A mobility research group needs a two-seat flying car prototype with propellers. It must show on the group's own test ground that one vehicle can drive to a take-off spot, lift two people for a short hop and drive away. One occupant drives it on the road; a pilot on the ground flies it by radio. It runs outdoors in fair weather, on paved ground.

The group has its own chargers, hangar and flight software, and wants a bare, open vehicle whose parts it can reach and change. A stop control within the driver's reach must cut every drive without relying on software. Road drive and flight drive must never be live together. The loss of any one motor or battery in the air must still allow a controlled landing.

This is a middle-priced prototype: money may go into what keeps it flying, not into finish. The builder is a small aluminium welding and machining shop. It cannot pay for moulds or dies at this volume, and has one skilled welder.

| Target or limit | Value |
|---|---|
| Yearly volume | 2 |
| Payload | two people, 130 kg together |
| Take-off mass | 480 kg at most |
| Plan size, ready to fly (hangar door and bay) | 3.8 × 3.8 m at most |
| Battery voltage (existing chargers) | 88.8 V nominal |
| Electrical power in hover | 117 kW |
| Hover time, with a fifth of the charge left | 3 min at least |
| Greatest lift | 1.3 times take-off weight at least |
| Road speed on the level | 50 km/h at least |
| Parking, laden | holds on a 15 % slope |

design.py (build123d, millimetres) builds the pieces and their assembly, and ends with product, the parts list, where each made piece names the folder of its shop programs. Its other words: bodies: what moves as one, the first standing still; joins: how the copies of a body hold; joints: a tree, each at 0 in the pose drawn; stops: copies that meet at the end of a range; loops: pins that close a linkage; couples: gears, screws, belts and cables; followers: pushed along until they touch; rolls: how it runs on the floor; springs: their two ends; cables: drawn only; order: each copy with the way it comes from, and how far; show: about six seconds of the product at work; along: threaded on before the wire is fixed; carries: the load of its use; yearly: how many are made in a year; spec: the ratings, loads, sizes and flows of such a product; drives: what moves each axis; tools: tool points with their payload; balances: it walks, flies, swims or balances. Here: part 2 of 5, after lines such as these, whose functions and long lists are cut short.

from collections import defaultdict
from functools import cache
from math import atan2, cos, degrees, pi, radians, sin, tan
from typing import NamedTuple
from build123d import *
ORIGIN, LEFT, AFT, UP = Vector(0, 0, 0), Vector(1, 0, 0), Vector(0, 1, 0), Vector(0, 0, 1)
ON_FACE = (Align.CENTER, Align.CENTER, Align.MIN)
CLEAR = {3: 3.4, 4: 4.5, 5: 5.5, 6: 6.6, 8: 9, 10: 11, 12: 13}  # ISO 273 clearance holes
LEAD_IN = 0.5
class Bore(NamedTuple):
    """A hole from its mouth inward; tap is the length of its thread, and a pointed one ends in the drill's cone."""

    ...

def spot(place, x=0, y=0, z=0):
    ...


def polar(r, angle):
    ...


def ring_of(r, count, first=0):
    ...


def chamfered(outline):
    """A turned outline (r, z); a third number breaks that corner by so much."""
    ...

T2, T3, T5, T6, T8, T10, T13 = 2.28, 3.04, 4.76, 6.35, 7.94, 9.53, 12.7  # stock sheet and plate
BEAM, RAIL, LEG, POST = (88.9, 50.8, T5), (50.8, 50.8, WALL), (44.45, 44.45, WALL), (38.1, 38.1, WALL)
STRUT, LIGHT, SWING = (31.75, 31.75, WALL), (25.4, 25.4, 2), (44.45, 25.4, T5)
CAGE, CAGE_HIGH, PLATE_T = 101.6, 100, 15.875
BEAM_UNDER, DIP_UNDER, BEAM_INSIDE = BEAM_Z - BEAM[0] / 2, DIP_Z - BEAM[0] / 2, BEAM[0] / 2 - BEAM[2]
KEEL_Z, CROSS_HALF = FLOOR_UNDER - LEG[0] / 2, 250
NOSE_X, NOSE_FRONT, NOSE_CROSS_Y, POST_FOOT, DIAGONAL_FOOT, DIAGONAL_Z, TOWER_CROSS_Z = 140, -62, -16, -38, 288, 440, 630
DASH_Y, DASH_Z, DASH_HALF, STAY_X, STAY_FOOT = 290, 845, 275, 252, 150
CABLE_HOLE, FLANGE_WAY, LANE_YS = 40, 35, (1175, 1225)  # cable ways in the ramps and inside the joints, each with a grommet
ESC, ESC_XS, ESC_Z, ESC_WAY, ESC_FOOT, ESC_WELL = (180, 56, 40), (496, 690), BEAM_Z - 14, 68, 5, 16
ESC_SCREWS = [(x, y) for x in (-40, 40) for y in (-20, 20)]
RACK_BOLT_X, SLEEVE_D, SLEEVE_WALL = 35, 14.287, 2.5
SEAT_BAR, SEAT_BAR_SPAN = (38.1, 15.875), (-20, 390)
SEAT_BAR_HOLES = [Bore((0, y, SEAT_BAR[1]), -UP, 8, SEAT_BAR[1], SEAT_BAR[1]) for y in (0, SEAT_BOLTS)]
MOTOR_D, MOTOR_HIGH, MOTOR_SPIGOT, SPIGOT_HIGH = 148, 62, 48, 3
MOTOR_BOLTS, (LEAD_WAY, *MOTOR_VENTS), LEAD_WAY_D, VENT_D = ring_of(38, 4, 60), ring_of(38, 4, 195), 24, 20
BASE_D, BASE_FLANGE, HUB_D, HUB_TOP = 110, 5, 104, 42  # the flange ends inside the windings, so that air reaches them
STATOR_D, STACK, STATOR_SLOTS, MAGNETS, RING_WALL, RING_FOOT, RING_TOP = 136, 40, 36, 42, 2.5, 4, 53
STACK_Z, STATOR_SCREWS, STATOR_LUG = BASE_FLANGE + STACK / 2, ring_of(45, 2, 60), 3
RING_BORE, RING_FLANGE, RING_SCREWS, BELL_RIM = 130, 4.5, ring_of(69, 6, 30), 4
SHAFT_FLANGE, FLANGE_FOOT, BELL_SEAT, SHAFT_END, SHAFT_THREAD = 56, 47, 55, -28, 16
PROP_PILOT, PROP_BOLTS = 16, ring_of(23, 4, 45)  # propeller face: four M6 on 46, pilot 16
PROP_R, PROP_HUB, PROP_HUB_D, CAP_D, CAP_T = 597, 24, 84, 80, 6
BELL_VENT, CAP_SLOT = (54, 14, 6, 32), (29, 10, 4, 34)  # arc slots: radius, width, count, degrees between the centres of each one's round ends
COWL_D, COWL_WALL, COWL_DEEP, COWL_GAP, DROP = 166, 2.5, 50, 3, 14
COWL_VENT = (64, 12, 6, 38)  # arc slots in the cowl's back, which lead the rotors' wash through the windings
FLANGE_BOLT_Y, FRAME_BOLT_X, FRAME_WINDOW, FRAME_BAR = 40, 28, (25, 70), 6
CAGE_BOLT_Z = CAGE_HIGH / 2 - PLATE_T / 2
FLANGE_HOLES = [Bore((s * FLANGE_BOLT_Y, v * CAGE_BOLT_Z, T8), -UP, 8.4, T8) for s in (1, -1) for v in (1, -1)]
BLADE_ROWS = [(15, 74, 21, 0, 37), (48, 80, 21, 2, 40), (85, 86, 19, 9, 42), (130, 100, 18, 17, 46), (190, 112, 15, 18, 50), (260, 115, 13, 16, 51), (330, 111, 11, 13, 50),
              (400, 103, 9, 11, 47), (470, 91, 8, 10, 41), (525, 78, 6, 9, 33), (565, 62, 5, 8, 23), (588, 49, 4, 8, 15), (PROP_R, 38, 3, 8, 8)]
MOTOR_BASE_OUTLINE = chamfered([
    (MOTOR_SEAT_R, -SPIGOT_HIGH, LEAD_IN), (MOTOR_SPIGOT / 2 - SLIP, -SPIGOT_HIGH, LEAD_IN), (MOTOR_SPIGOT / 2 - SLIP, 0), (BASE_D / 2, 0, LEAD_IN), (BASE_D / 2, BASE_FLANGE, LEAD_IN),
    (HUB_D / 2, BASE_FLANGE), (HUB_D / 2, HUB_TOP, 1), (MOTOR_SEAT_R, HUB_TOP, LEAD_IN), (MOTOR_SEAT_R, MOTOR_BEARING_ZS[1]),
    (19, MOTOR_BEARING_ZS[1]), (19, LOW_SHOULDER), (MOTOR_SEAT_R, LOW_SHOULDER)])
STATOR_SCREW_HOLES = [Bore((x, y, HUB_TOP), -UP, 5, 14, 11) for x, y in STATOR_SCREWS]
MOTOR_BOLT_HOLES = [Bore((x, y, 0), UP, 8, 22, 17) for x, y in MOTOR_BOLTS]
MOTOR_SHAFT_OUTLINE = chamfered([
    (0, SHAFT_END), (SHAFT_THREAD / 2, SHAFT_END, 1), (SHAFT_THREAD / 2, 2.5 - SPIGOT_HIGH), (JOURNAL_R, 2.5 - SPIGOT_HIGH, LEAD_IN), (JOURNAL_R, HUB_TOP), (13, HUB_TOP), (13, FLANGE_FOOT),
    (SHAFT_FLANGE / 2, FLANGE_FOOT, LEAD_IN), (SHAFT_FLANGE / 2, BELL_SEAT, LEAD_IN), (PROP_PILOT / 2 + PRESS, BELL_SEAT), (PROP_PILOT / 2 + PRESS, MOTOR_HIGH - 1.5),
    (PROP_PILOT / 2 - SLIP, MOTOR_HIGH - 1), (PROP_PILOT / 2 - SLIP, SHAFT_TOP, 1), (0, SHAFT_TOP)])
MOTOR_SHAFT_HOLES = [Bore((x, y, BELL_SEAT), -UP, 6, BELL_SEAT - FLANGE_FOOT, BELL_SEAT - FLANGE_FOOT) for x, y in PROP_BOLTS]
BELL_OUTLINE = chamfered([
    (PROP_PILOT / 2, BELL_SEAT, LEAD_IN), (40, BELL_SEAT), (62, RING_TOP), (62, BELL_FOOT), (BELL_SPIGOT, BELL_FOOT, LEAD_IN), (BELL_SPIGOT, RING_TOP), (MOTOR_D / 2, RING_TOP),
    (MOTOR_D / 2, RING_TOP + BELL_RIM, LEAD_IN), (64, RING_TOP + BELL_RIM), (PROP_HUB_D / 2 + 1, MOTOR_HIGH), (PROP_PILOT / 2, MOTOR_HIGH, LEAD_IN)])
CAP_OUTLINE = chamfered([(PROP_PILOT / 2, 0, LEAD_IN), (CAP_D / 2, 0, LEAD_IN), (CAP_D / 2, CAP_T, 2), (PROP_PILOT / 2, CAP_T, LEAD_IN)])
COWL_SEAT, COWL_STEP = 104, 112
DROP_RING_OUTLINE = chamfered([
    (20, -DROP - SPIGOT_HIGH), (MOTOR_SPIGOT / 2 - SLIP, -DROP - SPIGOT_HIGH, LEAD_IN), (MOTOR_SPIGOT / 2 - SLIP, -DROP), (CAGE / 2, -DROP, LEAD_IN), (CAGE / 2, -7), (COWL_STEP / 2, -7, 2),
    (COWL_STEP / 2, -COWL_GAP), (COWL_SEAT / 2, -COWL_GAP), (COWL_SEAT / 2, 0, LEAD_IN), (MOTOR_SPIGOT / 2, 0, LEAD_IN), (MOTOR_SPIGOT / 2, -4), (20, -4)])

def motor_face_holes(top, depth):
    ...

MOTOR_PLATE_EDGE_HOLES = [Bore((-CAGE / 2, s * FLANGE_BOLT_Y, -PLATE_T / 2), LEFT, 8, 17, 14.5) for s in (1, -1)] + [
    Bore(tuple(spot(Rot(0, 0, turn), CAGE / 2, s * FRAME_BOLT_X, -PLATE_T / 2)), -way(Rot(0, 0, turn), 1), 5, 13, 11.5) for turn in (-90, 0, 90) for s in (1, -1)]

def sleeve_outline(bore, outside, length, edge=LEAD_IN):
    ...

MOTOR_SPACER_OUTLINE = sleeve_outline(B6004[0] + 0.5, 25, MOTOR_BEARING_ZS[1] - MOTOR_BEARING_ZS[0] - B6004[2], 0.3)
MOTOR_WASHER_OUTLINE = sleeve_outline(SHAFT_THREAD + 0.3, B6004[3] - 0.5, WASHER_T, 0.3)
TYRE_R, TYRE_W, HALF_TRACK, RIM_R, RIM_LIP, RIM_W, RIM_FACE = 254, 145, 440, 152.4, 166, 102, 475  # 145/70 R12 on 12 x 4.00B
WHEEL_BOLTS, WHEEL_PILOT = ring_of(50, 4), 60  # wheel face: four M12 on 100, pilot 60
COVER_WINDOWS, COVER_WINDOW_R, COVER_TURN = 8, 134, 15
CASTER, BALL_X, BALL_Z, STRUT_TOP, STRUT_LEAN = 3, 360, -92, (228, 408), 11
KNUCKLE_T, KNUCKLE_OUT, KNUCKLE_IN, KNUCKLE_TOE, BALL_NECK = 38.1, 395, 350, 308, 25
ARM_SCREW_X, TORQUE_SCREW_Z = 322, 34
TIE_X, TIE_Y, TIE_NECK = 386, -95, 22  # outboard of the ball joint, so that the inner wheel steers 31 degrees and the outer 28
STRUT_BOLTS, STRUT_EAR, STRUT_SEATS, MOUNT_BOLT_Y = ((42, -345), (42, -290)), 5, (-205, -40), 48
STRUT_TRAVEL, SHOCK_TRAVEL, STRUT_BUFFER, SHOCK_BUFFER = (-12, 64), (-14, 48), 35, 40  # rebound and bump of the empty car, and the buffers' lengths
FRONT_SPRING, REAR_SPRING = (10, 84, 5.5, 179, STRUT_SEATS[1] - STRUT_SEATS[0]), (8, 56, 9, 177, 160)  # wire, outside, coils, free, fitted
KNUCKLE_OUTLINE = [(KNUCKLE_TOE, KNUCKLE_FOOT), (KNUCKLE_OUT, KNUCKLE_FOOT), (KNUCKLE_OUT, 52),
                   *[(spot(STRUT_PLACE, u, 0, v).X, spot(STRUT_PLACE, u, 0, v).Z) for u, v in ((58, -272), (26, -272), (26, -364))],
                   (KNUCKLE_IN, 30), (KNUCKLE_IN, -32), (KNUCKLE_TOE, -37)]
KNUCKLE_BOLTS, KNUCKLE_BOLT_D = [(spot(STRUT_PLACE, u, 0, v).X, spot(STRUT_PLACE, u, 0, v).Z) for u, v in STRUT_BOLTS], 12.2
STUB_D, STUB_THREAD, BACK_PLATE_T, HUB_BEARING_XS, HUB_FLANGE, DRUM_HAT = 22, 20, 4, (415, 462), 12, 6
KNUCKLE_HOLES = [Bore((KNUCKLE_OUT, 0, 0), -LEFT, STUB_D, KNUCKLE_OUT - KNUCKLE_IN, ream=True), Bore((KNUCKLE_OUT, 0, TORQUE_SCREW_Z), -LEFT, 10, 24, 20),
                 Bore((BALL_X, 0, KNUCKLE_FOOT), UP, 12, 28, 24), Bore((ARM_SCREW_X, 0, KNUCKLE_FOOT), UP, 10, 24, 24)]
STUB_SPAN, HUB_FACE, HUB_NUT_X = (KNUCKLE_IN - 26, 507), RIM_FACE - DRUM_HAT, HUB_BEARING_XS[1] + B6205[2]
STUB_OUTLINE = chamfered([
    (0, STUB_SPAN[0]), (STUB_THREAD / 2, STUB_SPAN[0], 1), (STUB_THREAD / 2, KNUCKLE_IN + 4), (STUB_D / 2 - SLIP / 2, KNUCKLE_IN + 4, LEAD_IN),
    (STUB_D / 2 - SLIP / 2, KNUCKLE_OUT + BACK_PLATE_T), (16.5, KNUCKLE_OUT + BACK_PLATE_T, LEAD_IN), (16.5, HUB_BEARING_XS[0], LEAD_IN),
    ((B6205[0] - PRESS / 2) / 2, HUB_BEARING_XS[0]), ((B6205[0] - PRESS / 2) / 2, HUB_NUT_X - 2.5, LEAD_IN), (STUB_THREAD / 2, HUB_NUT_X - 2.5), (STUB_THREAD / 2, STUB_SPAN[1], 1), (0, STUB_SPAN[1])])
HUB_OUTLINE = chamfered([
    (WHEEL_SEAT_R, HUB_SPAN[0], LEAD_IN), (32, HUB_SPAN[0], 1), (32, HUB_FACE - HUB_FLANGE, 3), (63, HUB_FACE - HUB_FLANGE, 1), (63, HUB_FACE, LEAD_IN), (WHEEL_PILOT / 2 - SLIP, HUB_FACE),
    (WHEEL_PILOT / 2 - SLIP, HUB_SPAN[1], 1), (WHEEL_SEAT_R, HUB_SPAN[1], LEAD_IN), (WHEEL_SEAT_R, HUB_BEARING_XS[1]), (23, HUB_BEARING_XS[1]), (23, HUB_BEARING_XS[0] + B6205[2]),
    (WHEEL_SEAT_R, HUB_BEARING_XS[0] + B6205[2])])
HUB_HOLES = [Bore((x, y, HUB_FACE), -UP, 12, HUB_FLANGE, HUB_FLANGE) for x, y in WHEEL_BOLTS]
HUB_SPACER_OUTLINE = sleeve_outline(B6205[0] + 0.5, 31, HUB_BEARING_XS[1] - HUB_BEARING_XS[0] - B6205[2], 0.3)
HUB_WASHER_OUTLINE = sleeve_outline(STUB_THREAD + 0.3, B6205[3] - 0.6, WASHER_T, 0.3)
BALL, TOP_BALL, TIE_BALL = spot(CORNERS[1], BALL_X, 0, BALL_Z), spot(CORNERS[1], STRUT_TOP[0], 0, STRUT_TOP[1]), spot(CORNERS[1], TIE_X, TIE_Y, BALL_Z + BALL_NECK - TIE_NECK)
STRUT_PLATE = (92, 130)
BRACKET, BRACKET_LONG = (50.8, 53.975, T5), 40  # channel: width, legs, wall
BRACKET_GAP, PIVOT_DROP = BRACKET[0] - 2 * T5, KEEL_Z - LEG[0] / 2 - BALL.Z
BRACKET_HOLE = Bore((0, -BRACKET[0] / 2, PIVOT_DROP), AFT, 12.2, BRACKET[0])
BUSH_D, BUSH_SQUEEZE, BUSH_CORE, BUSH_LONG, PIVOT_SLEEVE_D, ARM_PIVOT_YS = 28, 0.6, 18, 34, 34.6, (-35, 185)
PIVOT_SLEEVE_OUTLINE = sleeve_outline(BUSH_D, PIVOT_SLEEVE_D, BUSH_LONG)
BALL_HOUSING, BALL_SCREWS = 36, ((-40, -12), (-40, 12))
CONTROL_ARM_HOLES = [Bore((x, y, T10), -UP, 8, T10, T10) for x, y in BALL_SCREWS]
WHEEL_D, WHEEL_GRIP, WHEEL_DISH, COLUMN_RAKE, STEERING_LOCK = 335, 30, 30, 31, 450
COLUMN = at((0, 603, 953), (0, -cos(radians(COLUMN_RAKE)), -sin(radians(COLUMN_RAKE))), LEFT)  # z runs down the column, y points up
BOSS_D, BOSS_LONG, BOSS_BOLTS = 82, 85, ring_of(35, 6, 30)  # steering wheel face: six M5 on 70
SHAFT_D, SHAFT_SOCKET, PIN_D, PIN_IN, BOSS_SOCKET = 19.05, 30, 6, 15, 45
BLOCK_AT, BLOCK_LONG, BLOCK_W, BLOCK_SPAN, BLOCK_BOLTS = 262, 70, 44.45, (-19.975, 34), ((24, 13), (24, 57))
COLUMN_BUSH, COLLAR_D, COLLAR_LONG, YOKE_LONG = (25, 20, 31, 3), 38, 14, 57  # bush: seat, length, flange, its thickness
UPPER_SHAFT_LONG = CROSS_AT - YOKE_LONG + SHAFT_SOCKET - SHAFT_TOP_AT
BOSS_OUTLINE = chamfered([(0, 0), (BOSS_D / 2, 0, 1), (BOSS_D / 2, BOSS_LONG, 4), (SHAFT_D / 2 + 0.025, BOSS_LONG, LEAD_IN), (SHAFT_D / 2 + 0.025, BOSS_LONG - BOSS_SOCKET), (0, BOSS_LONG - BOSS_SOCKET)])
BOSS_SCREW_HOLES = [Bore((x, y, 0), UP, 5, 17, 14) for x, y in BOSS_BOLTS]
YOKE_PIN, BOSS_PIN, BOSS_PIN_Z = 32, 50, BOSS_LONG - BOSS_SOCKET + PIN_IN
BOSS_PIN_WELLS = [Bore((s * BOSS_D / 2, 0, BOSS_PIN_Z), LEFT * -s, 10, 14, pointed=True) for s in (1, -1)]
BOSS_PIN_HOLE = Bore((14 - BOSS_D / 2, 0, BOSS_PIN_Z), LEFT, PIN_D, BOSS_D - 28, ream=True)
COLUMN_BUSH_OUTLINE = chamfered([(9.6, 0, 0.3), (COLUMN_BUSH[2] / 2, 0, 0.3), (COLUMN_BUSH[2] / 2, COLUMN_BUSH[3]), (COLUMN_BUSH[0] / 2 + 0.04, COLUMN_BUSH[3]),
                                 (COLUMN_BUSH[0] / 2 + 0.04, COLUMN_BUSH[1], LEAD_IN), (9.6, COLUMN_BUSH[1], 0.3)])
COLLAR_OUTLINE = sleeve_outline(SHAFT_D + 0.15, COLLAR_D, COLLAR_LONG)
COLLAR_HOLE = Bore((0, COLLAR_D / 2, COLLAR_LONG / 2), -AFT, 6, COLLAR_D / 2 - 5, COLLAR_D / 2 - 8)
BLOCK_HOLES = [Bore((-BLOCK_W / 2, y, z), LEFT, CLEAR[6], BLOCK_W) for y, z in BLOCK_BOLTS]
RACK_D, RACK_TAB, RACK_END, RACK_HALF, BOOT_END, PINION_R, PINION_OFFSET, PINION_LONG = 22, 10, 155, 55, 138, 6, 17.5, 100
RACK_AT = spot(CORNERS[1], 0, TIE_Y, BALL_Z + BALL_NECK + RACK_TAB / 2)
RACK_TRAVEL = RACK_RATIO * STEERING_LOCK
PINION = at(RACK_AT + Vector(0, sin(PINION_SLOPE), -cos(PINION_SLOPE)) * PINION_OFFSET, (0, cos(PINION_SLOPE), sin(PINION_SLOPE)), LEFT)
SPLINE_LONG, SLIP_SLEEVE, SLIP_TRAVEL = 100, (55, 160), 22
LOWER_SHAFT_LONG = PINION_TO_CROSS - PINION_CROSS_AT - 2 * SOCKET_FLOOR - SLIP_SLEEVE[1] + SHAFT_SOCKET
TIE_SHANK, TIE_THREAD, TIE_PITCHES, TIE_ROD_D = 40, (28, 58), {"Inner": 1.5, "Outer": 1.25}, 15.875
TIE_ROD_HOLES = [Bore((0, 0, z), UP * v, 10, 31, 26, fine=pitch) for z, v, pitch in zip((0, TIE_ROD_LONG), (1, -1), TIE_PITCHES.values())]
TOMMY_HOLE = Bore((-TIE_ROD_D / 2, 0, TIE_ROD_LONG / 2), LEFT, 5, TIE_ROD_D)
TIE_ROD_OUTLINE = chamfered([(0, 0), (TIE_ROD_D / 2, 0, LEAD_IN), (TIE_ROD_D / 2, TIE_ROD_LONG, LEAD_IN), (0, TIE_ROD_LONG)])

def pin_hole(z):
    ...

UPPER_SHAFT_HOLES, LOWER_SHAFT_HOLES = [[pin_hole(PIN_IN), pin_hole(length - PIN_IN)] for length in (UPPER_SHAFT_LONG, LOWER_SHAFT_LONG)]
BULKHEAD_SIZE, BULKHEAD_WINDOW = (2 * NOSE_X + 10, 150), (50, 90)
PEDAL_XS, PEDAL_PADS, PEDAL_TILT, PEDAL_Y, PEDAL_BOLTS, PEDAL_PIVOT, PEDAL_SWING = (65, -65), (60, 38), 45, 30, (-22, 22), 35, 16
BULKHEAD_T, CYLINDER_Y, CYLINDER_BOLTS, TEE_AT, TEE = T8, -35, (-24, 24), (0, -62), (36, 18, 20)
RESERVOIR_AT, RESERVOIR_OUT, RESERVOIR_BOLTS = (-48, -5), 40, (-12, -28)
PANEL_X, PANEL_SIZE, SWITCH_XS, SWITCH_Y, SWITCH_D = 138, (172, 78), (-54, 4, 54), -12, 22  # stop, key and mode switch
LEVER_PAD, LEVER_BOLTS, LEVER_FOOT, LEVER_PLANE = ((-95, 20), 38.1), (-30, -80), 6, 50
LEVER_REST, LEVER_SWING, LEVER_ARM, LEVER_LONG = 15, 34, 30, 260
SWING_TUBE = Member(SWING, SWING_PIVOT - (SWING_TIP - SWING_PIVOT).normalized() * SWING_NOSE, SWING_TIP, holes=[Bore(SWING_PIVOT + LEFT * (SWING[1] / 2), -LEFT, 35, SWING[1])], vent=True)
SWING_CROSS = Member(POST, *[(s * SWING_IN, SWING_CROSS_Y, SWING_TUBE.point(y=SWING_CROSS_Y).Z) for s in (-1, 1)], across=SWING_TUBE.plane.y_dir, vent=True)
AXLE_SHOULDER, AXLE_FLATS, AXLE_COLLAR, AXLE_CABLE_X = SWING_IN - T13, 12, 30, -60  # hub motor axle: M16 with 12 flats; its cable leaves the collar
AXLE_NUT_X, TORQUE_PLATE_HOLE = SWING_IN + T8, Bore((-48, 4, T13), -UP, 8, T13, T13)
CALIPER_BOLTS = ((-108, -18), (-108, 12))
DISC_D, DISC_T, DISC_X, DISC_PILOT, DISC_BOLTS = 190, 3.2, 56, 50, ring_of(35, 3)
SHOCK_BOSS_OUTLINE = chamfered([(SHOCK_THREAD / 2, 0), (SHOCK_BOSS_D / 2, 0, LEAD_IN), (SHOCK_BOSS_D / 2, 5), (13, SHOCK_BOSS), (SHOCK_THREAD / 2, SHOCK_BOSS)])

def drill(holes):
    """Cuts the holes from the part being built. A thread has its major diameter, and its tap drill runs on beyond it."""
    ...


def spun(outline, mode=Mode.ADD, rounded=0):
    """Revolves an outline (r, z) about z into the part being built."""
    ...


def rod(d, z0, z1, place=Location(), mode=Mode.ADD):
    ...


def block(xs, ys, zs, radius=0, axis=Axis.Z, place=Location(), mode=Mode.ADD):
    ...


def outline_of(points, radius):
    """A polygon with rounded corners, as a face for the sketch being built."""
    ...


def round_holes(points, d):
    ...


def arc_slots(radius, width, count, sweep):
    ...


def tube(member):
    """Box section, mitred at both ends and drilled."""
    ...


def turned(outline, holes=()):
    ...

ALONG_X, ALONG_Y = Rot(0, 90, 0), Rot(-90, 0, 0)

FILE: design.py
def make_strut_plate():
    with BuildPart() as plate:
        with BuildSketch():
            add(outline_of([(-STRUT_PLATE[0] / 2, -15), (-14, -STRUT_PLATE[1] / 2), (14, -STRUT_PLATE[1] / 2), (STRUT_PLATE[0] / 4, 0), (14, STRUT_PLATE[1] / 2), (-14, STRUT_PLATE[1] / 2), (-STRUT_PLATE[0] / 2, 15)], 10))
            round_holes([(0, s * MOUNT_BOLT_Y) for s in (1, -1)], CLEAR[8])
        extrude(amount=T10)
    return plate.part


def make_bulkhead():
    with BuildPart() as plate:
        with BuildSketch():
            RectangleRounded(*BULKHEAD_SIZE, 8)
            round_holes([(x, PEDAL_Y + dy) for x in PEDAL_XS for dy in PEDAL_BOLTS] + [(PEDAL_XS[0] + dx, CYLINDER_Y) for dx in CYLINDER_BOLTS] + [TEE_AT], CLEAR[6])
            round_holes([(RESERVOIR_AT[0], RESERVOIR_AT[1] + dy) for dy in RESERVOIR_BOLTS], CLEAR[6])
            round_holes([(PEDAL_XS[0], CYLINDER_Y)], 20)
            RectangleRounded(*BULKHEAD_WINDOW, 20, mode=Mode.SUBTRACT)
        extrude(amount=BULKHEAD_T)
    return plate.part


def make_column_cheek():
    """Hangs the column block from the dash bar; drawn in (y, z) of the car."""
    on_column = lambda up, down: (spot(COLUMN, 0, up, BLOCK_AT + down).Y, spot(COLUMN, 0, up, BLOCK_AT + down).Z)
    with BuildPart() as cheek:
        with BuildSketch():
            add(outline_of([on_column(8, -2), (DASH_Y + 62, DASH_Z + 32), (DASH_Y - 30, DASH_Z + 32), (DASH_Y - 30, DASH_Z - 28), on_column(8, BLOCK_LONG + 2)], 8))
            with Locations((DASH_Y + 0.2, DASH_Z - 0.2)):
                Rectangle(STRUT[0] + 0.4, STRUT[0] + 0.4, mode=Mode.SUBTRACT)
            round_holes([on_column(*bolt) for bolt in BLOCK_BOLTS], CLEAR[6])
            round_holes([(DASH_Y + 40, DASH_Z + 10)], 18)
        extrude(amount=T5)
    return cheek.part


def make_switch_panel():
    with BuildPart() as panel:
        with BuildSketch():
            RectangleRounded(*PANEL_SIZE, 8)
            round_holes([(x, SWITCH_Y) for x in SWITCH_XS], SWITCH_D + 0.3)
        extrude(amount=T3)
    return panel.part


def make_pivot_bracket():
    with BuildPart() as bracket:
        with BuildSketch(Plane.YZ):
            Rectangle(*BRACKET[:2], align=(Align.CENTER, Align.MIN))
            with Locations((0, T5)):
                Rectangle(BRACKET_GAP, BRACKET[1], align=(Align.CENTER, Align.MIN), mode=Mode.SUBTRACT)
        extrude(amount=BRACKET_LONG / 2, both=True)
        drill([BRACKET_HOLE])
    return bracket.part


def make_crush_sleeve():
    with BuildPart() as sleeve:
        with BuildSketch():
            Circle(SLEEVE_D / 2)
            Circle(SLEEVE_D / 2 - SLEEVE_WALL, mode=Mode.SUBTRACT)
        extrude(amount=LEG[1])
    return sleeve.part


def make_shock_boss():
    return turned(SHOCK_BOSS_OUTLINE)


def make_seat_bar():
    with BuildPart() as bar:
        block((-SEAT_BAR[0] / 2, SEAT_BAR[0] / 2), SEAT_BAR_SPAN, (0, SEAT_BAR[1]))
        drill(SEAT_BAR_HOLES)
    return bar.part


# ================================================================ pods
def make_arm_flange():
    with BuildPart() as flange:
        with BuildSketch():
            RectangleRounded(CAGE + 2 * T6, CAGE_HIGH, 2)
            Rectangle(BEAM[1] - 2 * BEAM[2] + 0.4, 2 * BEAM_INSIDE + 0.4, mode=Mode.SUBTRACT)
            with GridLocations(2 * FLANGE_BOLT_Y + 4, 0, 2, 1):
                SlotOverall(54, 14, rotation=90, mode=Mode.SUBTRACT)
        extrude(amount=T8)
        drill(FLANGE_HOLES)
    return flange.part


def make_cage_frame():
    with BuildPart() as frame:
        with BuildSketch():
            RectangleRounded(CAGE, CAGE_HIGH, 2)
            with GridLocations(FRAME_WINDOW[0] + FRAME_BAR, 0, 3, 1):
                RectangleRounded(*FRAME_WINDOW, 3, mode=Mode.SUBTRACT)
            with GridLocations(2 * FRAME_BOLT_X, 2 * CAGE_BOLT_Z, 2, 2):
                Circle(CLEAR[5] / 2, mode=Mode.SUBTRACT)
        extrude(amount=T6)
    return frame.part


def make_motor_plate():
    with BuildPart() as plate:
        with BuildSketch():
            Rectangle(CAGE, CAGE)
            Circle(MOTOR_SPIGOT / 2, mode=Mode.SUBTRACT)
        extrude(amount=-PLATE_T)
        chamfer(plate.edges().filter_by(GeomType.CIRCLE).sort_by(Axis.Z)[-1], LEAD_IN)
        drill(motor_face_holes(0, PLATE_T) + MOTOR_PLATE_EDGE_HOLES)
    return plate.part


def make_motor_base():
    ways = [Bore((*LEAD_WAY, 0), UP, LEAD_WAY_D, HUB_TOP), *[Bore((x, y, 0), UP, VENT_D, HUB_TOP) for x, y in MOTOR_VENTS]]
    return turned(MOTOR_BASE_OUTLINE, MOTOR_BOLT_HOLES + STATOR_SCREW_HOLES + ways)


def make_motor_shaft():
    return turned(MOTOR_SHAFT_OUTLINE, MOTOR_SHAFT_HOLES)


def make_motor_spacer():
    return turned(MOTOR_SPACER_OUTLINE)


def make_motor_washer():
    return turned(MOTOR_WASHER_OUTLINE)


def make_motor_bell():
    with BuildPart() as bell:
        spun(BELL_OUTLINE)
        extrude(arc_slots(*BELL_VENT), amount=MOTOR_HIGH, mode=Mode.SUBTRACT)
        drill([Bore((x, y, MOTOR_HIGH), -UP, CLEAR[6], MOTOR_HIGH - BELL_SEAT) for x, y in PROP_BOLTS])
        drill([Bore((x, y, RING_TOP + BELL_RIM), -UP, CLEAR[4], BELL_RIM) for x, y in RING_SCREWS])
    return bell.part


def make_propeller_cap():
    with BuildPart() as cap:
        spun(CAP_OUTLINE)
        extrude(arc_slots(*CAP_SLOT), amount=CAP_T, mode=Mode.SUBTRACT)
        drill([Bore((x, y, CAP_T), -UP, CLEAR[6], CAP_T) for x, y in PROP_BOLTS])
    return cap.part


def make_drop_ring():
    """Lowers the lower motor under its cage, and carries the cowl on its step."""
    return turned(DROP_RING_OUTLINE, motor_face_holes(0, DROP))


def make_motor_cowl():
    outside, back = COWL_D / 2, -COWL_GAP
    with BuildPart() as cowl:
        with BuildSketch(Plane.XZ):
            with BuildLine():
                for inset in (0, COWL_WALL):
                    FilletPolyline((COWL_SEAT / 2 + 0.4, back + inset), (outside - inset, back + inset), (outside - inset, COWL_DEEP - 8 - inset * 0.3), (outside - 4.5 - inset, COWL_DEEP), radius=16 - inset)
                Line((COWL_SEAT / 2 + 0.4, back), (COWL_SEAT / 2 + 0.4, back + COWL_WALL))
                Line((outside - 4.5, COWL_DEEP), (outside - 4.5 - COWL_WALL, COWL_DEEP))
            make_face()
        revolve(axis=Axis.Z)
        extrude(arc_slots(*COWL_VENT), amount=COWL_GAP + 1, both=True, mode=Mode.SUBTRACT)
    return cowl.part


def make_stator():
    """Laminated yoke, 36 wound teeth, two lugs that clock it and take its torque, and the terminal block over the lead way."""
    top = BASE_FLANGE + STACK
    with BuildPart() as stator:
        spun([(HUB_D / 2 + 0.05, BASE_FLANGE), (57, BASE_FLANGE), (57, top), (HUB_D / 2 + 0.05, top)])
        with Locations((0, 0, STACK_Z)), PolarLocations(61, STATOR_SLOTS):
            Box(10, 8.4, STACK + 5)
        with Locations((0, 0, STACK_Z)), PolarLocations(STATOR_D / 2 - 1.7, STATOR_SLOTS):
            Box(3, 10, STACK)
        for x, y in STATOR_SCREWS:
            block((38, 54), (-8, 8), (HUB_TOP, HUB_TOP + STATOR_LUG), place=Rot(0, 0, degrees(atan2(y, x))))
        block((27, 54), (-12, 12), (HUB_TOP + 0.5, top), place=Rot(0, 0, degrees(atan2(LEAD_WAY[1], LEAD_WAY[0]))))
        drill([Bore((x, y, HUB_TOP), UP, CLEAR[5], STATOR_LUG) for x, y in STATOR_SCREWS])
    return stator.part


RING_THREADS = [Bore((x, y, RING_TOP), -UP, 4, RING_FLANGE, RING_FLANGE) for x, y in RING_SCREWS]


def make_magnet_ring():
    """The bell's spigot centres its flange, and six screws hold it."""
    inside, under = MOTOR_D / 2 - RING_WALL, RING_TOP - RING_FLANGE
    with BuildPart() as ring:
        spun([(inside, RING_FOOT), (MOTOR_D / 2, RING_FOOT), (MOTOR_D / 2, RING_TOP), (RING_BORE / 2, RING_TOP), (RING_BORE / 2, under), (inside, under)])
        with Locations((0, 0, STACK_Z)), PolarLocations(STATOR_D / 2 + 2.4, MAGNETS):
            Box(3.4, 8.4, STACK)
        drill(RING_THREADS)
    return ring.part


def blade_section(r, chord, thick, pitch, ahead, hand):
    """A cambered aerofoil across the blade, which points along x."""
    points = []
    for k in range(12):
        along = (1 - cos(2 * pi * k / 12)) / 2
        half = thick / 2 * sin(2 * pi * k / 12) * (1.15 - 0.6 * along)
        y, z = ahead - chord * along, half + chord * pitch / 600 * (4 * along * (1 - along) - 0.6)
        points.append(Vector(r, hand * (y * cos(radians(pitch)) - z * sin(radians(pitch))), y * sin(radians(pitch)) + z * cos(radians(pitch))))
    return Wire([Edge.make_spline(points, periodic=True, parameters=list(range(13)))])


def propeller(hand):
    """Three blades of carbon and epoxy on one hub; z = 0 is the middle of the hub."""
    blade = Solid.make_loft([blade_section(*row, hand) for row in BLADE_ROWS])
    with BuildPart() as piece:
        Cylinder(PROP_HUB_D / 2, PROP_HUB)
        for k in range(3):
            add(blade.rotate(Axis.Z, 120 * k))
        drill([Bore((x, y, PROP_HUB / 2), -UP, d, PROP_HUB) for points, d in ((PROP_BOLTS, CLEAR[6]), ([(0, 0)], PROP_PILOT + 0.1)) for x, y in points])
    return piece.part


def make_anticlockwise_propeller():
    return propeller(1)


def make_clockwise_propeller():
    return propeller(-1)


def make_rotor_controller():
    """Upright fins between two terminal boxes. The cables enter these from the arm, and are screwed down under their lids."""
    long, wide, high = ESC
    with BuildPart() as unit:
        block((-long / 2, long / 2), (-wide / 2, wide / 2), (0, high - 2), 4)
        for x in (-ESC_WAY, ESC_WAY):
            block((x - 19, x + 19), (3 - wide / 2, wide / 2 - 3), (high - 2, high), 3)
            drill([Bore((x, 0, 0), UP, FLANGE_WAY + 4, 2), Bore((x, 0, 0), UP, FLANGE_WAY - 3, ESC_WELL)])
        with Locations((0, 0, high)), GridLocations(7, 0, 10, 1):
            Box(4, wide, 40, mode=Mode.SUBTRACT)
        drill([Bore((x, y, high), -UP, d, depth) for x, y in ESC_SCREWS for d, depth in ((9, high - ESC_FOOT), (CLEAR[4], high))])
    return unit.part


# ================================================================ front corners
def make_control_arm():
    """A wishbone round the lower ball joint, which is its origin."""
    root = NOSE_X - BALL.X + PIVOT_SLEEVE_D / 2
    fore, aft = [y - BALL.Y for y in ARM_PIVOT_YS]
    with BuildPart() as arm:
        with BuildSketch():
            add(outline_of([(root - 30, fore - 13), (root + 20, fore - 13), (4, -44), (28, -16), (28, 16), (4, 44), (root + 22, aft + 13), (root - 30, aft + 13), (root - 30, aft - 13),
                            (root + 10, aft - 13), (-62, 42), (-80, 8), (root + 20, fore + 13), (root - 30, fore + 13)], 12))
            with Locations((root, 0)):
                Rectangle(40, 600, align=(Align.MAX, Align.CENTER), mode=Mode.SUBTRACT)
            Circle(BALL_HOUSING / 2 + 0.3, mode=Mode.SUBTRACT)
        extrude(amount=T10)
        drill(CONTROL_ARM_HOLES)
    return arm.part


def make_arm_sleeve():
    return turned(PIVOT_SLEEVE_OUTLINE)


def make_steering_arm():
    half = KNUCKLE_T / 2
    with BuildPart() as arm:
        with BuildSketch():
            add(outline_of([(KNUCKLE_TOE, half), (KNUCKLE_TOE, -half), (BALL_X - 22, -half - 8), (TIE_X - 20, TIE_Y - 16), (TIE_X + 15, TIE_Y - 16), (TIE_X + 15, TIE_Y + 4),
                            (BALL_X + 22, TIE_Y + 34), (BALL_X + 22, half)], 12))
            for point, d in (((BALL_X, 0), 12.4), ((ARM_SCREW_X, 0), 10.4), ((TIE_X, TIE_Y), 10.4)):
                round_holes([point], d)
        extrude(amount=T10)
    return arm.part


KNUCKLE_CORNER = 11


def make_knuckle():
    with BuildPart() as knuckle:
        with BuildSketch(Plane.XZ) as side:
            add(outline_of(KNUCKLE_OUTLINE, 0))
            fillet([v for v in side.vertices() if v.Y > -35], KNUCKLE_CORNER)
            round_holes(KNUCKLE_BOLTS, KNUCKLE_BOLT_D)
        extrude(amount=KNUCKLE_T / 2, both=True)
        drill(KNUCKLE_HOLES)
    return knuckle.part


def make_stub_axle():
    return turned(STUB_OUTLINE)


def make_wheel_hub():
    return turned(HUB_OUTLINE, HUB_HOLES)


def make_hub_spacer():
    return turned(HUB_SPACER_OUTLINE)


def make_hub_washer():
    return turned(HUB_WASHER_OUTLINE)


def coil(wire, outside, coils, free, fitted):
    with BuildPart() as spring:
        with BuildSketch():
            Circle(outside / 2)
            Circle(outside / 2 - wire, mode=Mode.SUBTRACT)
        extrude(amount=fitted)
    return spring.part


def make_front_spring():
    return coil(*FRONT_SPRING)


def make_rear_spring():
    return coil(*REAR_SPRING)


def buffer(rod_d, outside, length):
    """A bump stop that grips a damper's rod; z = 0 is its seat."""
    bore, r = rod_d / 2 - 0.2, outside / 2
    return turned([(bore, 0), (r, 0), (r, 0.3 * length), (r - 3, 0.4 * length), (r - 1, 0.55 * length), (r - 4, 0.7 * length), (r - 3, 0.85 * length), (r - 5, length), (bore, length)])


def make_front_buffer():
    return buffer(18, 44, STRUT_BUFFER)


def make_rear_buffer():
    return buffer(12, 34, SHOCK_BUFFER)


STRUT_PISTON = (-260, -240)


def make_strut_body():
    """z = 0 is the ball of the top mount."""
    seat, low, high = STRUT_SEATS[0], STRUT_PISTON[0] - STRUT_TRAVEL[1], STRUT_PISTON[1] - STRUT_TRAVEL[0]
    with BuildPart() as body:
        spun([(0, -368), (22, -368), (22, seat - 22), (30, seat - 22), (30, seat - 10), (46, seat - 6), (46, seat), (32, seat), (31, seat + 8), (22, seat + 8), (22, -135), (9.05, -135), (9.05, high),
              (18.05, high), (18.05, low), (0, low)])
        for s in (1, -1):
            block((8, 58), sorted((s * KNUCKLE_T / 2, s * (KNUCKLE_T / 2 + STRUT_EAR))), (-362, -274), 10, Axis.Y)
        drill([Bore((x, -30, z), AFT, 12.2, 60) for x, z in STRUT_BOLTS])
    return body.part


STRUT_ROD_END = STRUT_SEATS[1] - 10
STRUT_CAP_THREADS = [Bore((0, 0, STRUT_ROD_END), UP, 12, 18, 18)]


def make_strut_rod():
    return turned([(0, STRUT_PISTON[0]), (18, STRUT_PISTON[0]), (18, STRUT_PISTON[1]), (9, STRUT_PISTON[1]), (9, STRUT_ROD_END), (6, STRUT_ROD_END), (6, STRUT_ROD_END + 15), (0, STRUT_ROD_END + 15)])


def make_strut_cap():
    """The upper spring seat with the ball of the top mount."""
    seat = STRUT_SEATS[1]
    with BuildPart() as cap:
        spun([(0, STRUT_ROD_END), (31, STRUT_ROD_END), (32, seat), (46, seat), (46, seat + 5), (16, seat + 12), (7, seat + 14), (7, 0), (0, 0)])
        Sphere(16)
        drill(STRUT_CAP_THREADS)
    return cap.part


MOUNT_RISE = DIP_UNDER - T10 - TOP_BALL.Z
TOP_MOUNT_THREADS = [Bore((0, s * MOUNT_BOLT_Y, MOUNT_RISE), -UP, 8, 12, 12) for s in (1, -1)]


def make_top_mount():
    with BuildPart() as mount:
        spun([(0, MOUNT_RISE), (26, MOUNT_RISE), (26, 0), (21, -8), (0, -8)])
        block((-13, 13), (-MOUNT_BOLT_Y - 13, MOUNT_BOLT_Y + 13), (MOUNT_RISE - 12, MOUNT_RISE), 12)
        Sphere(16.05, mode=Mode.SUBTRACT)
        drill(TOP_MOUNT_THREADS)
    return mount.part


def ball_stud(ball, neck, collar, flats, thread, length):
    """z = 0 is the ball's centre; the collar bears at z = collar."""
    with BuildPart() as stud:
        Sphere(ball / 2)
        rod(neck, 0, collar - 1)
        with BuildSketch(Plane.XY.offset(collar)):
            RegularPolygon(flats / 2, 6, major_radius=False)
        extrude(amount=-7)
        rod(thread, collar, collar + length)
    return stud.part


def make_ball_stud():
    return ball_stud(24, 11, BALL_NECK, 19, 12, 29)


def make_ball_housing():
    with BuildPart() as housing:
        spun([(0, -18), (13, -18), (BALL_HOUSING / 2, -13), (BALL_HOUSING / 2, 7), (0, 7)])
        block((-52, 24), (-22, 22), (-T10 / 2 - 6, -T10 / 2), 11)
        Sphere(12.05, mode=Mode.SUBTRACT)
        drill([Bore((x, y, -T10 / 2), -UP, CLEAR[8], 6) for x, y in BALL_SCREWS])
    return housing.part


def make_rod_end_stud():
    return ball_stud(19, 8.5, TIE_NECK, 16, 10, 23)


def make_rod_end():
    """Its shank points along x."""
    with BuildPart() as socket:
        spun([(0, -13), (9, -13), (13.5, -8), (13.5, 5), (0, 5)])
        rod(15, 8, TIE_THREAD[0], ALONG_X)
        rod(10, *TIE_THREAD, ALONG_X)
        Sphere(9.55, mode=Mode.SUBTRACT)
        spun([(0, 0), (14, 9), (0, 9)], Mode.SUBTRACT)
    return socket.part

def make_tie_rod():
    return turned(TIE_ROD_OUTLINE, [*TIE_ROD_HOLES, TOMMY_HOLE])


def make_bush_core():
    return turned(sleeve_outline(12.1, BUSH_CORE, BRACKET_GAP))


def make_bush_rubber():
    """Drawn as sold, before its sleeve squeezes it."""
    overhang = (BRACKET_GAP - BUSH_LONG) / 2
    inside, outside = BUSH_CORE / 2 + 0.03, BUSH_D / 2 + BUSH_SQUEEZE
    return turned([(inside, 0.2), (inside + 2, 0.2), (outside - 1, overhang), (outside, overhang + 1), (outside, BRACKET_GAP - overhang - 1), (outside - 1, BRACKET_GAP - overhang),
                   (inside + 2, BRACKET_GAP - 0.2), (inside, BRACKET_GAP - 0.2)])


def make_brake_plate():
    """Back plate with its two shoes and wheel cylinder; z runs along the axle, x points up."""
    face = KNUCKLE_OUT + BACK_PLATE_T
    with BuildPart() as plate:
        spun([(STUB_D / 2 + 0.1, KNUCKLE_OUT), (94, KNUCKLE_OUT), (102, face - 1), (102, face + 6), (100, face + 6), (100, face + 1), (94, face), (STUB_D / 2 + 0.1, face)])
        with BuildSketch(Plane.XY.offset(face)):
            Circle(89.6)
            Circle(80, mode=Mode.SUBTRACT)
            Rectangle(200, 56, mode=Mode.SUBTRACT)
        extrude(amount=40)
        block((58, 82), (-34, 34), (face, face + 30), 8, Axis.Y)
        drill([Bore((TORQUE_SCREW_Z, 0, face), -UP, 10.4, BACK_PLATE_T)])
    return plate.part


def make_brake_drum():
    mouth = KNUCKLE_OUT + BACK_PLATE_T + 3
    return turned([(90, mouth), (98, mouth), (98, mouth + 8), (95, mouth + 10), (95, 448), (72, RIM_FACE), (WHEEL_PILOT / 2 + 0.1, RIM_FACE), (WHEEL_PILOT / 2 + 0.1, HUB_FACE), (68, HUB_FACE), (90, 444)],
                  [Bore((x, y, RIM_FACE), -UP, CLEAR[12], DRUM_HAT) for x, y in WHEEL_BOLTS])


def rim_outline(width, wall):
    """The section of a drop-centre rim; z = 0 is the middle of the tyre."""
    half, inside = width / 2, RIM_R - wall
    side = [(RIM_R - 15, half - 34), (RIM_R, half - 24), (RIM_R, half), (RIM_LIP - 3, half), (RIM_LIP, half + 3), (RIM_LIP, half + 7), (RIM_LIP - wall, half + 7), (RIM_LIP - wall - 2, half + wall),
            (inside, half + wall), (inside, half - 11), (inside + 1, half - 13), (inside + 1, half - 18), (inside - 1, half - 23), (inside - 15, half - 33)]
    return side + [(r, -z) for r, z in side[::-1]]


def make_front_rim():
    face = RIM_FACE - HALF_TRACK
    with BuildPart() as rim:
        spun(rim_outline(RIM_W, 3))
        spun([(WHEEL_PILOT / 2 + 0.1, face), (74, face), (92, face + 9), (110, face + 6), (133, 12), (135.5, 12), (135.5, 15), (112, face + 9.5), (92, face + 13), (73, face + 4), (WHEEL_PILOT / 2 + 0.1, face + 4)])
        drill([Bore((x, y, face + 4), -UP, CLEAR[12], 4) for x, y in WHEEL_BOLTS] + [Bore((x, y, 60), -UP, 24, 45) for x, y in ring_of(114, 8)])
    return rim.part


def tyre(radius, width, rim, crown, grooves, blocks):
    """A hollow carcass with its crown dropped by so much at the shoulder, grooves round it and notches across its shoulders."""
    half, bead = width / 2, rim / 2
    outer = [(RIM_LIP + 1, bead + 3), (RIM_LIP + 12, half - 7), ((RIM_LIP + radius) / 2 - crown / 3, half), (radius - crown - 14, half - 5), (radius - crown, half - 18), (radius - crown / 4, half * 0.4)]
    inner = [(RIM_LIP + 4, bead - 4), ((RIM_LIP + radius) / 2 - crown / 3, half - 8), (radius - crown - 18, half - 15), (radius - 12 - crown / 4, half * 0.4)]
    with BuildPart() as piece:
        with BuildSketch(Plane.XZ):
            with BuildLine():
                Spline(*outer, (radius, 0), *[(r, -z) for r, z in outer[::-1]])
                Spline(*inner, (radius - 12, 0), *[(r, -z) for r, z in inner[::-1]])
                for s in (1, -1):
                    Polyline([(r, s * z) for r, z in (outer[0], (RIM_LIP - 3, bead - 0.6), (RIM_R + 4, bead), (RIM_R, bead), (RIM_R, bead - 11), inner[0])])
            make_face()
            with Locations(*[(radius, z) for z in grooves]):
                Rectangle(13, 5, mode=Mode.SUBTRACT)
        revolve(axis=Axis.Z)
        with Locations(*[Rot(0, 0, 360 * (k + (s + 1) / 4) / blocks + 1) * Pos(radius - crown, 0, s * (half - 16)) * Rot(0, -s * 28, 0) for k in range(blocks) for s in (1, -1)]):
            Box(9, 4, 34, mode=Mode.SUBTRACT)
    return piece.part


def make_front_tyre():
    return tyre(TYRE_R, TYRE_W, RIM_W, 6, (-33, -12, 12, 33), 40)


def make_wheel_cover():
    """A domed trim with a raised centre, eight windows in scoops with ribs between them, and clips that catch behind the rim's bead seat."""
    lip = RIM_W / 2 + 7.2
    with BuildPart() as cover:
        with BuildSketch(Plane.XZ):
            with BuildLine():
                ThreePointArc((52, lip + 18), (115, lip + 14), (RIM_LIP + 1, lip + 3))
                Polyline((RIM_LIP + 1, lip + 3), (RIM_LIP + 1, lip), (RIM_LIP - 22, lip), (RIM_LIP - 22, lip + 3))
                ThreePointArc((RIM_LIP - 22, lip + 3), (100, lip + 9), (0, lip + 14))
                Polyline((0, lip + 14), (0, lip + 23), (34, lip + 21), (37, lip + 18), (40, lip + 22), (46, lip + 22), (52, lip + 18))
            make_face()
        revolve(axis=Axis.Z)
        window = outline_of([(-19, -19), (18, -30), (18, 30), (-19, 19)], 12)
        scoop = outline_of([(-52, -20), (22, -36), (22, 36), (-52, 20)], 14)
        for k in range(COVER_WINDOWS):
            place = Rot(0, 0, 360 * k / COVER_WINDOWS) * Pos(COVER_WINDOW_R, 0, lip - 1)
            add(Solid.extrude(window, UP * 30).moved(place), mode=Mode.SUBTRACT)
            add(Solid.extrude(scoop, UP * 20).moved(place * Pos(0, 0, 8.5) * Rot(0, 11, 0)), mode=Mode.SUBTRACT)
        ridge = Edge.make_three_point_arc((62, 0, lip + 14.5), (115, 0, lip + 13.5), (158, 0, lip + 4.2))
        rib = Solid.sweep(Face(Wire.make_circle(3.5, Plane(ridge @ 0, z_dir=ridge % 0))), ridge)
        add([rib.rotate(Axis.Z, 360 * (k + 0.5) / COVER_WINDOWS) for k in range(COVER_WINDOWS)])
        seat = RIM_R - 3
        with BuildSketch(Plane.XZ) as clip:
            add(outline_of([(seat - 2.1, lip + 1), (seat - 2.1, lip - 27), (seat - 0.8, lip - 27), (seat + 0.6, lip - 22), (seat + 0.6, lip - 19.6), (seat - 0.1, lip - 18.2), (seat - 0.1, lip + 1)], 0))
        finger = Solid.revolve(clip.sketch.face(), 6, Axis.Z)
        add([finger.rotate(Axis.Z, 360 * (k + 0.5) / COVER_WINDOWS - 3) for k in range(COVER_WINDOWS)])
    return cover.part


# ================================================================ steering and pedals
def make_steering_rim():
    with BuildPart() as rim:
        Torus((WHEEL_D - WHEEL_GRIP) / 2, WHEEL_GRIP / 2)
    return rim.part


def make_steering_spokes():
    """Three dished spokes and the horn button; z runs down the column."""
    reach = (WHEEL_D - WHEEL_GRIP) / 2
    with BuildPart() as spokes:
        spun([(0, WHEEL_DISH - 14), (24, WHEEL_DISH - 12), (27, WHEEL_DISH - 4), (46, WHEEL_DISH - 4), (reach, -4), (reach, 4), (46, WHEEL_DISH), (0, WHEEL_DISH)])
        with BuildSketch(Plane.XY.offset(-10)):
            Circle(52)
            for angle in (-8, 188, 270):
                with Locations(Rot(0, 0, angle)):
                    add(outline_of([(0, -34), (reach + 5, -17), (reach + 5, 17), (0, 34)], 0))
        extrude(amount=WHEEL_DISH + 20, mode=Mode.INTERSECT)
        Torus(reach, WHEEL_GRIP / 2, mode=Mode.SUBTRACT)
        drill([Bore((x, y, WHEEL_DISH), -UP, CLEAR[5], 4) for x, y in BOSS_BOLTS])
    return spokes.part


def make_steering_boss():
    return turned(BOSS_OUTLINE, [*BOSS_SCREW_HOLES, *BOSS_PIN_WELLS, BOSS_PIN_HOLE])


def steering_shaft(length, holes):
    with BuildPart() as shaft:
        Cylinder(SHAFT_D / 2, length, align=ON_FACE)
        drill(holes)
    return shaft.part


def make_upper_shaft():
    return steering_shaft(UPPER_SHAFT_LONG, UPPER_SHAFT_HOLES)


def make_lower_shaft():
    return steering_shaft(LOWER_SHAFT_LONG, LOWER_SHAFT_HOLES)


def make_column_block():
    with BuildPart() as piece:
        block((-BLOCK_W / 2, BLOCK_W / 2), BLOCK_SPAN, (0, BLOCK_LONG))
        drill([Bore((0, 0, 0), UP, COLUMN_BUSH[0], BLOCK_LONG)] + BLOCK_HOLES)
    return piece.part


def make_column_bush():
    return turned(COLUMN_BUSH_OUTLINE)


def make_column_collar():
    return turned(COLLAR_OUTLINE, [COLLAR_HOLE._replace(depth=COLLAR_D / 2 - 8)])


def shaft_socket(mouth):
    """The socket and cross pin hole for a steering shaft that enters at z = mouth."""
    drill([Bore((0, 0, mouth), -UP, SHAFT_D + 0.05, SHAFT_SOCKET), Bore((-20, 0, mouth - SHAFT_SOCKET + PIN_IN), LEFT, PIN_D, 40)])


def make_joint_yoke():
    """z = 0 is the middle of the cross, whose pin lies along x."""
    with BuildPart() as yoke:
        rod(32, 23, YOKE_LONG)
        block((-22, 22), (-9, 9), (-9, 32), 8, Axis.X)
        block((-16, 16), (-10, 10), (-10, 23), mode=Mode.SUBTRACT)
        rod(10.1, -22, 22, ALONG_X, Mode.SUBTRACT)
        shaft_socket(YOKE_LONG)
    return yoke.part


def make_slip_spline():
    """z runs down from the end that the yoke takes. Its splines aren't drawn"""
    with BuildPart() as spline:
        rod(SHAFT_D, 0, SPLINE_LONG)
        drill([pin_hole(PIN_IN)])
    return spline.part


def make_slip_sleeve():
    with BuildPart() as sleeve:
        rod(YOKE_PIN, *SLIP_SLEEVE)
        rod(SHAFT_D + 0.05, SLIP_SLEEVE[0], SPLINE_LONG + SLIP_TRAVEL, mode=Mode.SUBTRACT)
        shaft_socket(SLIP_SLEEVE[1])
    return sleeve.part


def make_joint_cross():
    with BuildPart() as cross:
        for place in (ALONG_X, ALONG_Y):
            rod(10, -22, 22, place)
        rod(13, -15.9, 15.9, ALONG_X)
        rod(12, -15.9, 15.9, ALONG_Y)
    return cross.part


RACK_FOOT = NOSE_CROSS_Y - RACK_AT.Y
RACK_THREADS = [Bore((s * RACK_BOLT_X, RACK_FOOT, KEEL_Z - RACK_AT.Z), -AFT, 8, 18, 18) for s in (1, -1)]
PINION_OUTLINE = [(0, -14), (PINION_R, -14), (PINION_R, 16), (10, 16), (10, 30), (13, 30), (13, 38), (10, 38), (10, 57), (SHAFT_D / 2, 57), (SHAFT_D / 2, PINION_LONG), (0, PINION_LONG)]


def make_rack_housing():
    """Its origin is the middle of the rack."""
    tower = Pos(-RACK_AT) * PINION
    with BuildPart() as housing:
        rod(40, -RACK_HALF, RACK_HALF, ALONG_X)
        rod(38, -22, 55, tower)
        for s in (1, -1):
            block((s * RACK_BOLT_X - 11, s * RACK_BOLT_X + 11), (0, RACK_FOOT), (2, 36), 5, Axis.Y)
        rod(RACK_D + 0.1, -RACK_HALF, RACK_HALF, ALONG_X, Mode.SUBTRACT)
        for d, z0, z1 in ((2 * PINION_R + 0.1, -14.1, 16), (20.1, 15.9, 56), (26.1, 29.9, 38.1)):
            rod(d, z0, z1, tower, Mode.SUBTRACT)
        drill(RACK_THREADS)
    return housing.part


RACK_STOP = RACK_HALF + RACK_TRAVEL


def make_rack_bar():
    with BuildPart() as bar:
        rod(RACK_D, -BOOT_END, BOOT_END, ALONG_X)
        for s in (1, -1):
            rod(26, *sorted((s * RACK_STOP, s * (BOOT_END + 4))), ALONG_X)
        block((-RACK_END - 13, RACK_END + 13), (-9.5, 9.5), (-RACK_TAB / 2, RACK_TAB / 2), 6)
        drill([Bore((s * RACK_END, 0, RACK_TAB / 2), -UP, 10.2, RACK_TAB) for s in (1, -1)])
    return bar.part


def make_rack_pinion():
    with BuildPart() as pinion:
        spun(PINION_OUTLINE)
        drill([pin_hole(PINION_LONG - PIN_IN)])
    return pinion.part


def make_rack_boot():
    length, folds = BOOT_END - RACK_HALF, 6
    outside = [(16 + 4.5 * (k % 2), length * k / (2 * folds)) for k in range(2 * folds + 1)]
    return turned([(14, 0), *outside, (13.02, length), (13.02, length - 2), *[(r - 2, min(max(z, 2), length - 2)) for r, z in outside[::-1]]])


PEDAL_THREADS = [Bore((0, y, 0), UP, 6, 8, 8) for y in PEDAL_BOLTS]
PEDAL_STOP_R, PEDAL_FRONT, PEDAL_SENSOR = 19, 26, (22, 0, 18)


def make_pedal_bracket():
    """z points aft from the bulkhead, y down it; the brake's switch or the accelerator's sensor is on its left."""
    with BuildPart() as bracket:
        block((-17, 17), (-30, 30), (0, 8), 4)
        block((8, PEDAL_SENSOR[0]), (-12, 12), (8, PEDAL_PIVOT + 8), 3, Axis.X)
        for s in (1, -1):
            block(sorted((s * 4.2, s * 9)), (-14, 28), (4, PEDAL_PIVOT + 14), 6, Axis.X)
        for y, d in ((0, 10), (PEDAL_STOP_R, 6)):
            rod(d, -9, 9, Pos(0, y, PEDAL_PIVOT) * ALONG_X)
        drill(PEDAL_THREADS)
    return bracket.part


def pedal_lever(pad):
    """Its pad faces up, toward the sole."""
    with BuildPart() as lever:
        with BuildSketch(Plane.YZ):
            add(outline_of([(-13, PEDAL_FRONT - 4), (30, PEDAL_FRONT - 4), (40, PEDAL_FRONT), (85, PEDAL_FRONT), (168, 150), (152, 158), (76, 50), (-13, 52)], 5))
            with Locations((0, PEDAL_PIVOT)):
                Circle(5.05, mode=Mode.SUBTRACT)
                SlotArc(Edge.make_three_point_arc(*[polar(PEDAL_STOP_R, PEDAL_SWING * k / 2) for k in range(3)]), 6.02, mode=Mode.SUBTRACT)
        extrude(amount=4, both=True)
        block((-pad / 2, pad / 2), (-32, 32), (-4, 6), 4, place=Pos(0, 152, 152) * Rot(PEDAL_TILT, 0, 0))
    return lever.part


def make_brake_pedal():
    return pedal_lever(PEDAL_PADS[0])


def make_accelerator_pedal():
    return pedal_lever(PEDAL_PADS[1])


CYLINDER_THREADS = [Bore((x, 0, 0), UP, 6, 10, 10) for x in CYLINDER_BOLTS]
PISTON_STROKE, CYLINDER_INLETS, CYLINDER_OUTLETS = 25, (30, 72), (60, 98)


def make_master_cylinder():
    """z points forward from the bulkhead, y up it. The second circuit's floating piston isn't drawn"""
    with BuildPart() as cylinder:
        block((-33, 33), (-15, 15), (0, 10), 12)
        rod(28, 0, 110)
        for z in CYLINDER_INLETS:
            block((-7, 7), (10, 26), (z - 7, z + 7), 3, Axis.Y)
        rod(10.1, 0, 10, mode=Mode.SUBTRACT)
        rod(19.1, 10, 30 + PISTON_STROKE, mode=Mode.SUBTRACT)
        drill(CYLINDER_THREADS)
    return cylinder.part


def make_master_piston():
    with BuildPart() as piston:
        rod(19, 10, 30)
        rod(10, 5 - BULKHEAD_T - PEDAL_FRONT, 10)
        with Locations((0, 0, 5 - BULKHEAD_T - PEDAL_FRONT)):
            Sphere(4.99)
    return piston.part


RESERVOIR_THREADS = [Bore((0, RESERVOIR_OUT, z), -AFT, 6, 10, 10) for z in RESERVOIR_BOLTS]


def make_fluid_reservoir():
    """A chamber for each circuit, on a foot that reaches to the bulkhead."""
    with BuildPart() as reservoir:
        spun(chamfered([(0, 0), (26, 0, 6), (26, 56, 4), (18, 56), (18, 60), (0, 60)]))
        block((-9, 9), (RESERVOIR_OUT - 14, RESERVOIR_OUT), (RESERVOIR_BOLTS[1] - 8, 4))
        block((-9, 9), (0, RESERVOIR_OUT), (-8, 4))
        drill(RESERVOIR_THREADS)
    return reservoir.part


def make_reservoir_cap():
    return turned(chamfered([(0, 60), (18, 60), (18, 56), (24, 56), (24, 74, 3), (0, 74)]))


TEE_THREADS = [Bore(ORIGIN, UP, 6, 10, 10)]


def make_brake_tee():
    with BuildPart() as tee:
        block((-TEE[0] / 2, TEE[0] / 2), (-TEE[1] / 2, TEE[1] / 2), (0, TEE[2]), 3)
        drill(TEE_THREADS)
    return tee.part


SWITCH_BACK = 34


def panel_switch(head, high):
    """z = 0 is the panel's face."""
    neck = SWITCH_D / 2
    return turned(chamfered([(0, -SWITCH_BACK), (neck - 1, -SWITCH_BACK), (neck - 1, -14), (neck, -14), (neck, 0), (neck + 3, 0), (neck + 3, 4), (6, 4), (6, high - 8), (head / 2, high - 8), (head / 2, high, 2), (0, high)]))


def make_panel_nut():
    with BuildPart() as nut:
        hexagon(27, 0, 6)
        rod(SWITCH_D, 0, 6, mode=Mode.SUBTRACT)
    return nut.part


def make_stop_button():
    """It lies sunk in a shroud, where no knee reaches it."""
    with BuildPart() as button:
        add(panel_switch(34, 24))
        spun([(10, 0), (23, 0), (23, 28), (21, 28), (21, 2), (10, 2)])
    return button.part


def make_key_switch():
    return panel_switch(20, 14)


def make_mode_switch():
    return panel_switch(16, 20)


RATCHET_R, LEVER_STOP_R, LEVER_CABLE = 45, 20, Vector(*polar(LEVER_ARM, -90 - LEVER_SWING / 2), LEVER_PLANE)


def make_parking_bracket():
    """Foot, pivot, stop pin, the ratchet's sector, and the seat of the cable's sheath. The teeth aren't drawn"""
    inner = LEVER_PLANE - 4.2
    with BuildPart() as bracket:
        block((-100, 20), (-18, 18), (0, LEVER_FOOT), 4)
        block((-100, -92), (-38, -10), (0, LEVER_PLANE + 8))
        rod(30, 0, inner)
        with BuildSketch(Plane.XY.offset(inner)):
            Circle(RATCHET_R)
            add(outline_of([(-10, -10), (60, -10), (60, 60), (10, 60)], 0), mode=Mode.INTERSECT)
        extrude(amount=-6)
        rod(10, 0, LEVER_PLANE + 4.2)
        rod(16, LEVER_PLANE + 4.2, LEVER_PLANE + 7)
        rod(6, inner, LEVER_PLANE + 4, Pos(*polar(LEVER_STOP_R, LEVER_REST + LEVER_SWING / 2)))
        drill([Bore((x, 0, 0), UP, CLEAR[8], LEVER_FOOT) for x in LEVER_BOLTS] + [Bore((-100, LEVER_CABLE.Y, LEVER_PLANE), LEFT, 5.2, 8)])
    return bracket.part


def make_parking_lever():
    """Handle, release button, pawl, and the arm that pulls the cable."""
    rest = Rot(0, 0, LEVER_REST)
    with BuildPart() as lever:
        with BuildSketch(Plane.XY.offset(LEVER_PLANE)):
            with Locations(rest):
                add(outline_of([(-16, -18), (40, -18), (150, -9), (150, 9), (40, 18), (-16, 18)], 6))
                SlotArc(Edge.make_three_point_arc(*[polar(LEVER_STOP_R, LEVER_SWING * k / 2) for k in (-1, 0, 1)]), 6.02, mode=Mode.SUBTRACT)
            with Locations((LEVER_CABLE.X + 8, -20)):
                RectangleRounded(16, 36, 5)
            Circle(5.05, mode=Mode.SUBTRACT)
        extrude(amount=4, both=True)
        block((RATCHET_R + 0.05, RATCHET_R + 12), (-5, 5), (LEVER_PLANE - 10, LEVER_PLANE), place=rest)
        for d, start, end in ((26, 140, LEVER_LONG - 8), (12, 140, LEVER_LONG)):
            rod(d, start, end, rest * Pos(0, 0, LEVER_PLANE) * ALONG_X)
    return lever.part


# ================================================================ rear corner
def make_swing_tube():
    return tube(SWING_TUBE)


def make_swing_cross():
    return tube(SWING_CROSS)


def make_swing_sleeve():
    return turned(PIVOT_SLEEVE_OUTLINE)


def make_dropout():
    """Drawn in (y, z) from the axle; its slot takes the axle's flats."""
    with BuildPart() as plate:
        with BuildSketch():
            add(outline_of([(-140, 70), (-140, 34), (-122, -32), (-92, -32), (-70, -8), (-10, -24), (28, -24), (28, 24), (-62, 66)], 8))
            with Locations((-8.1, 0)):
                RectangleRounded(50, AXLE_FLATS + 0.2, 2, align=(Align.MIN, Align.CENTER), mode=Mode.SUBTRACT)
            round_holes(CALIPER_BOLTS, CLEAR[8])
        extrude(amount=T13)
        drill([TORQUE_PLATE_HOLE])
    return plate.part


def make_torque_plate():
    """Takes the motor's torque from the axle's flats, which would crush the dropout, and keeps the axle in its slot."""
    with BuildSketch() as seat:
        Circle(8.15)
        Rectangle(20, AXLE_FLATS + 0.2, mode=Mode.INTERSECT)
    with BuildPart() as plate:
        with BuildSketch():
            add(outline_of([(20, -20), (20, 20), (-12, 20), (-62, 18), (-62, -10), (-12, -20)], 12))
            add(seat.sketch, mode=Mode.SUBTRACT)
            round_holes([TORQUE_PLATE_HOLE.at], 8.4)
        extrude(amount=T8)
    return plate.part


def make_brake_disc():
    with BuildPart() as disc:
        with BuildSketch():
            Circle(DISC_D / 2)
            Circle(DISC_PILOT / 2 + 0.2, mode=Mode.SUBTRACT)
            round_holes(DISC_BOLTS, CLEAR[6])
            with PolarLocations(59, 10):
                SlotOverall(20, 14, mode=Mode.SUBTRACT)
            round_holes(ring_of(83, 20, 9), 6)
        extrude(amount=DISC_T)
    return disc.part


AXLE_END = AXLE_NUT_X + 23
DISC_THREADS = [Bore((x, y, DISC_X), -UP, 6, 14, 14) for x, y in DISC_BOLTS]
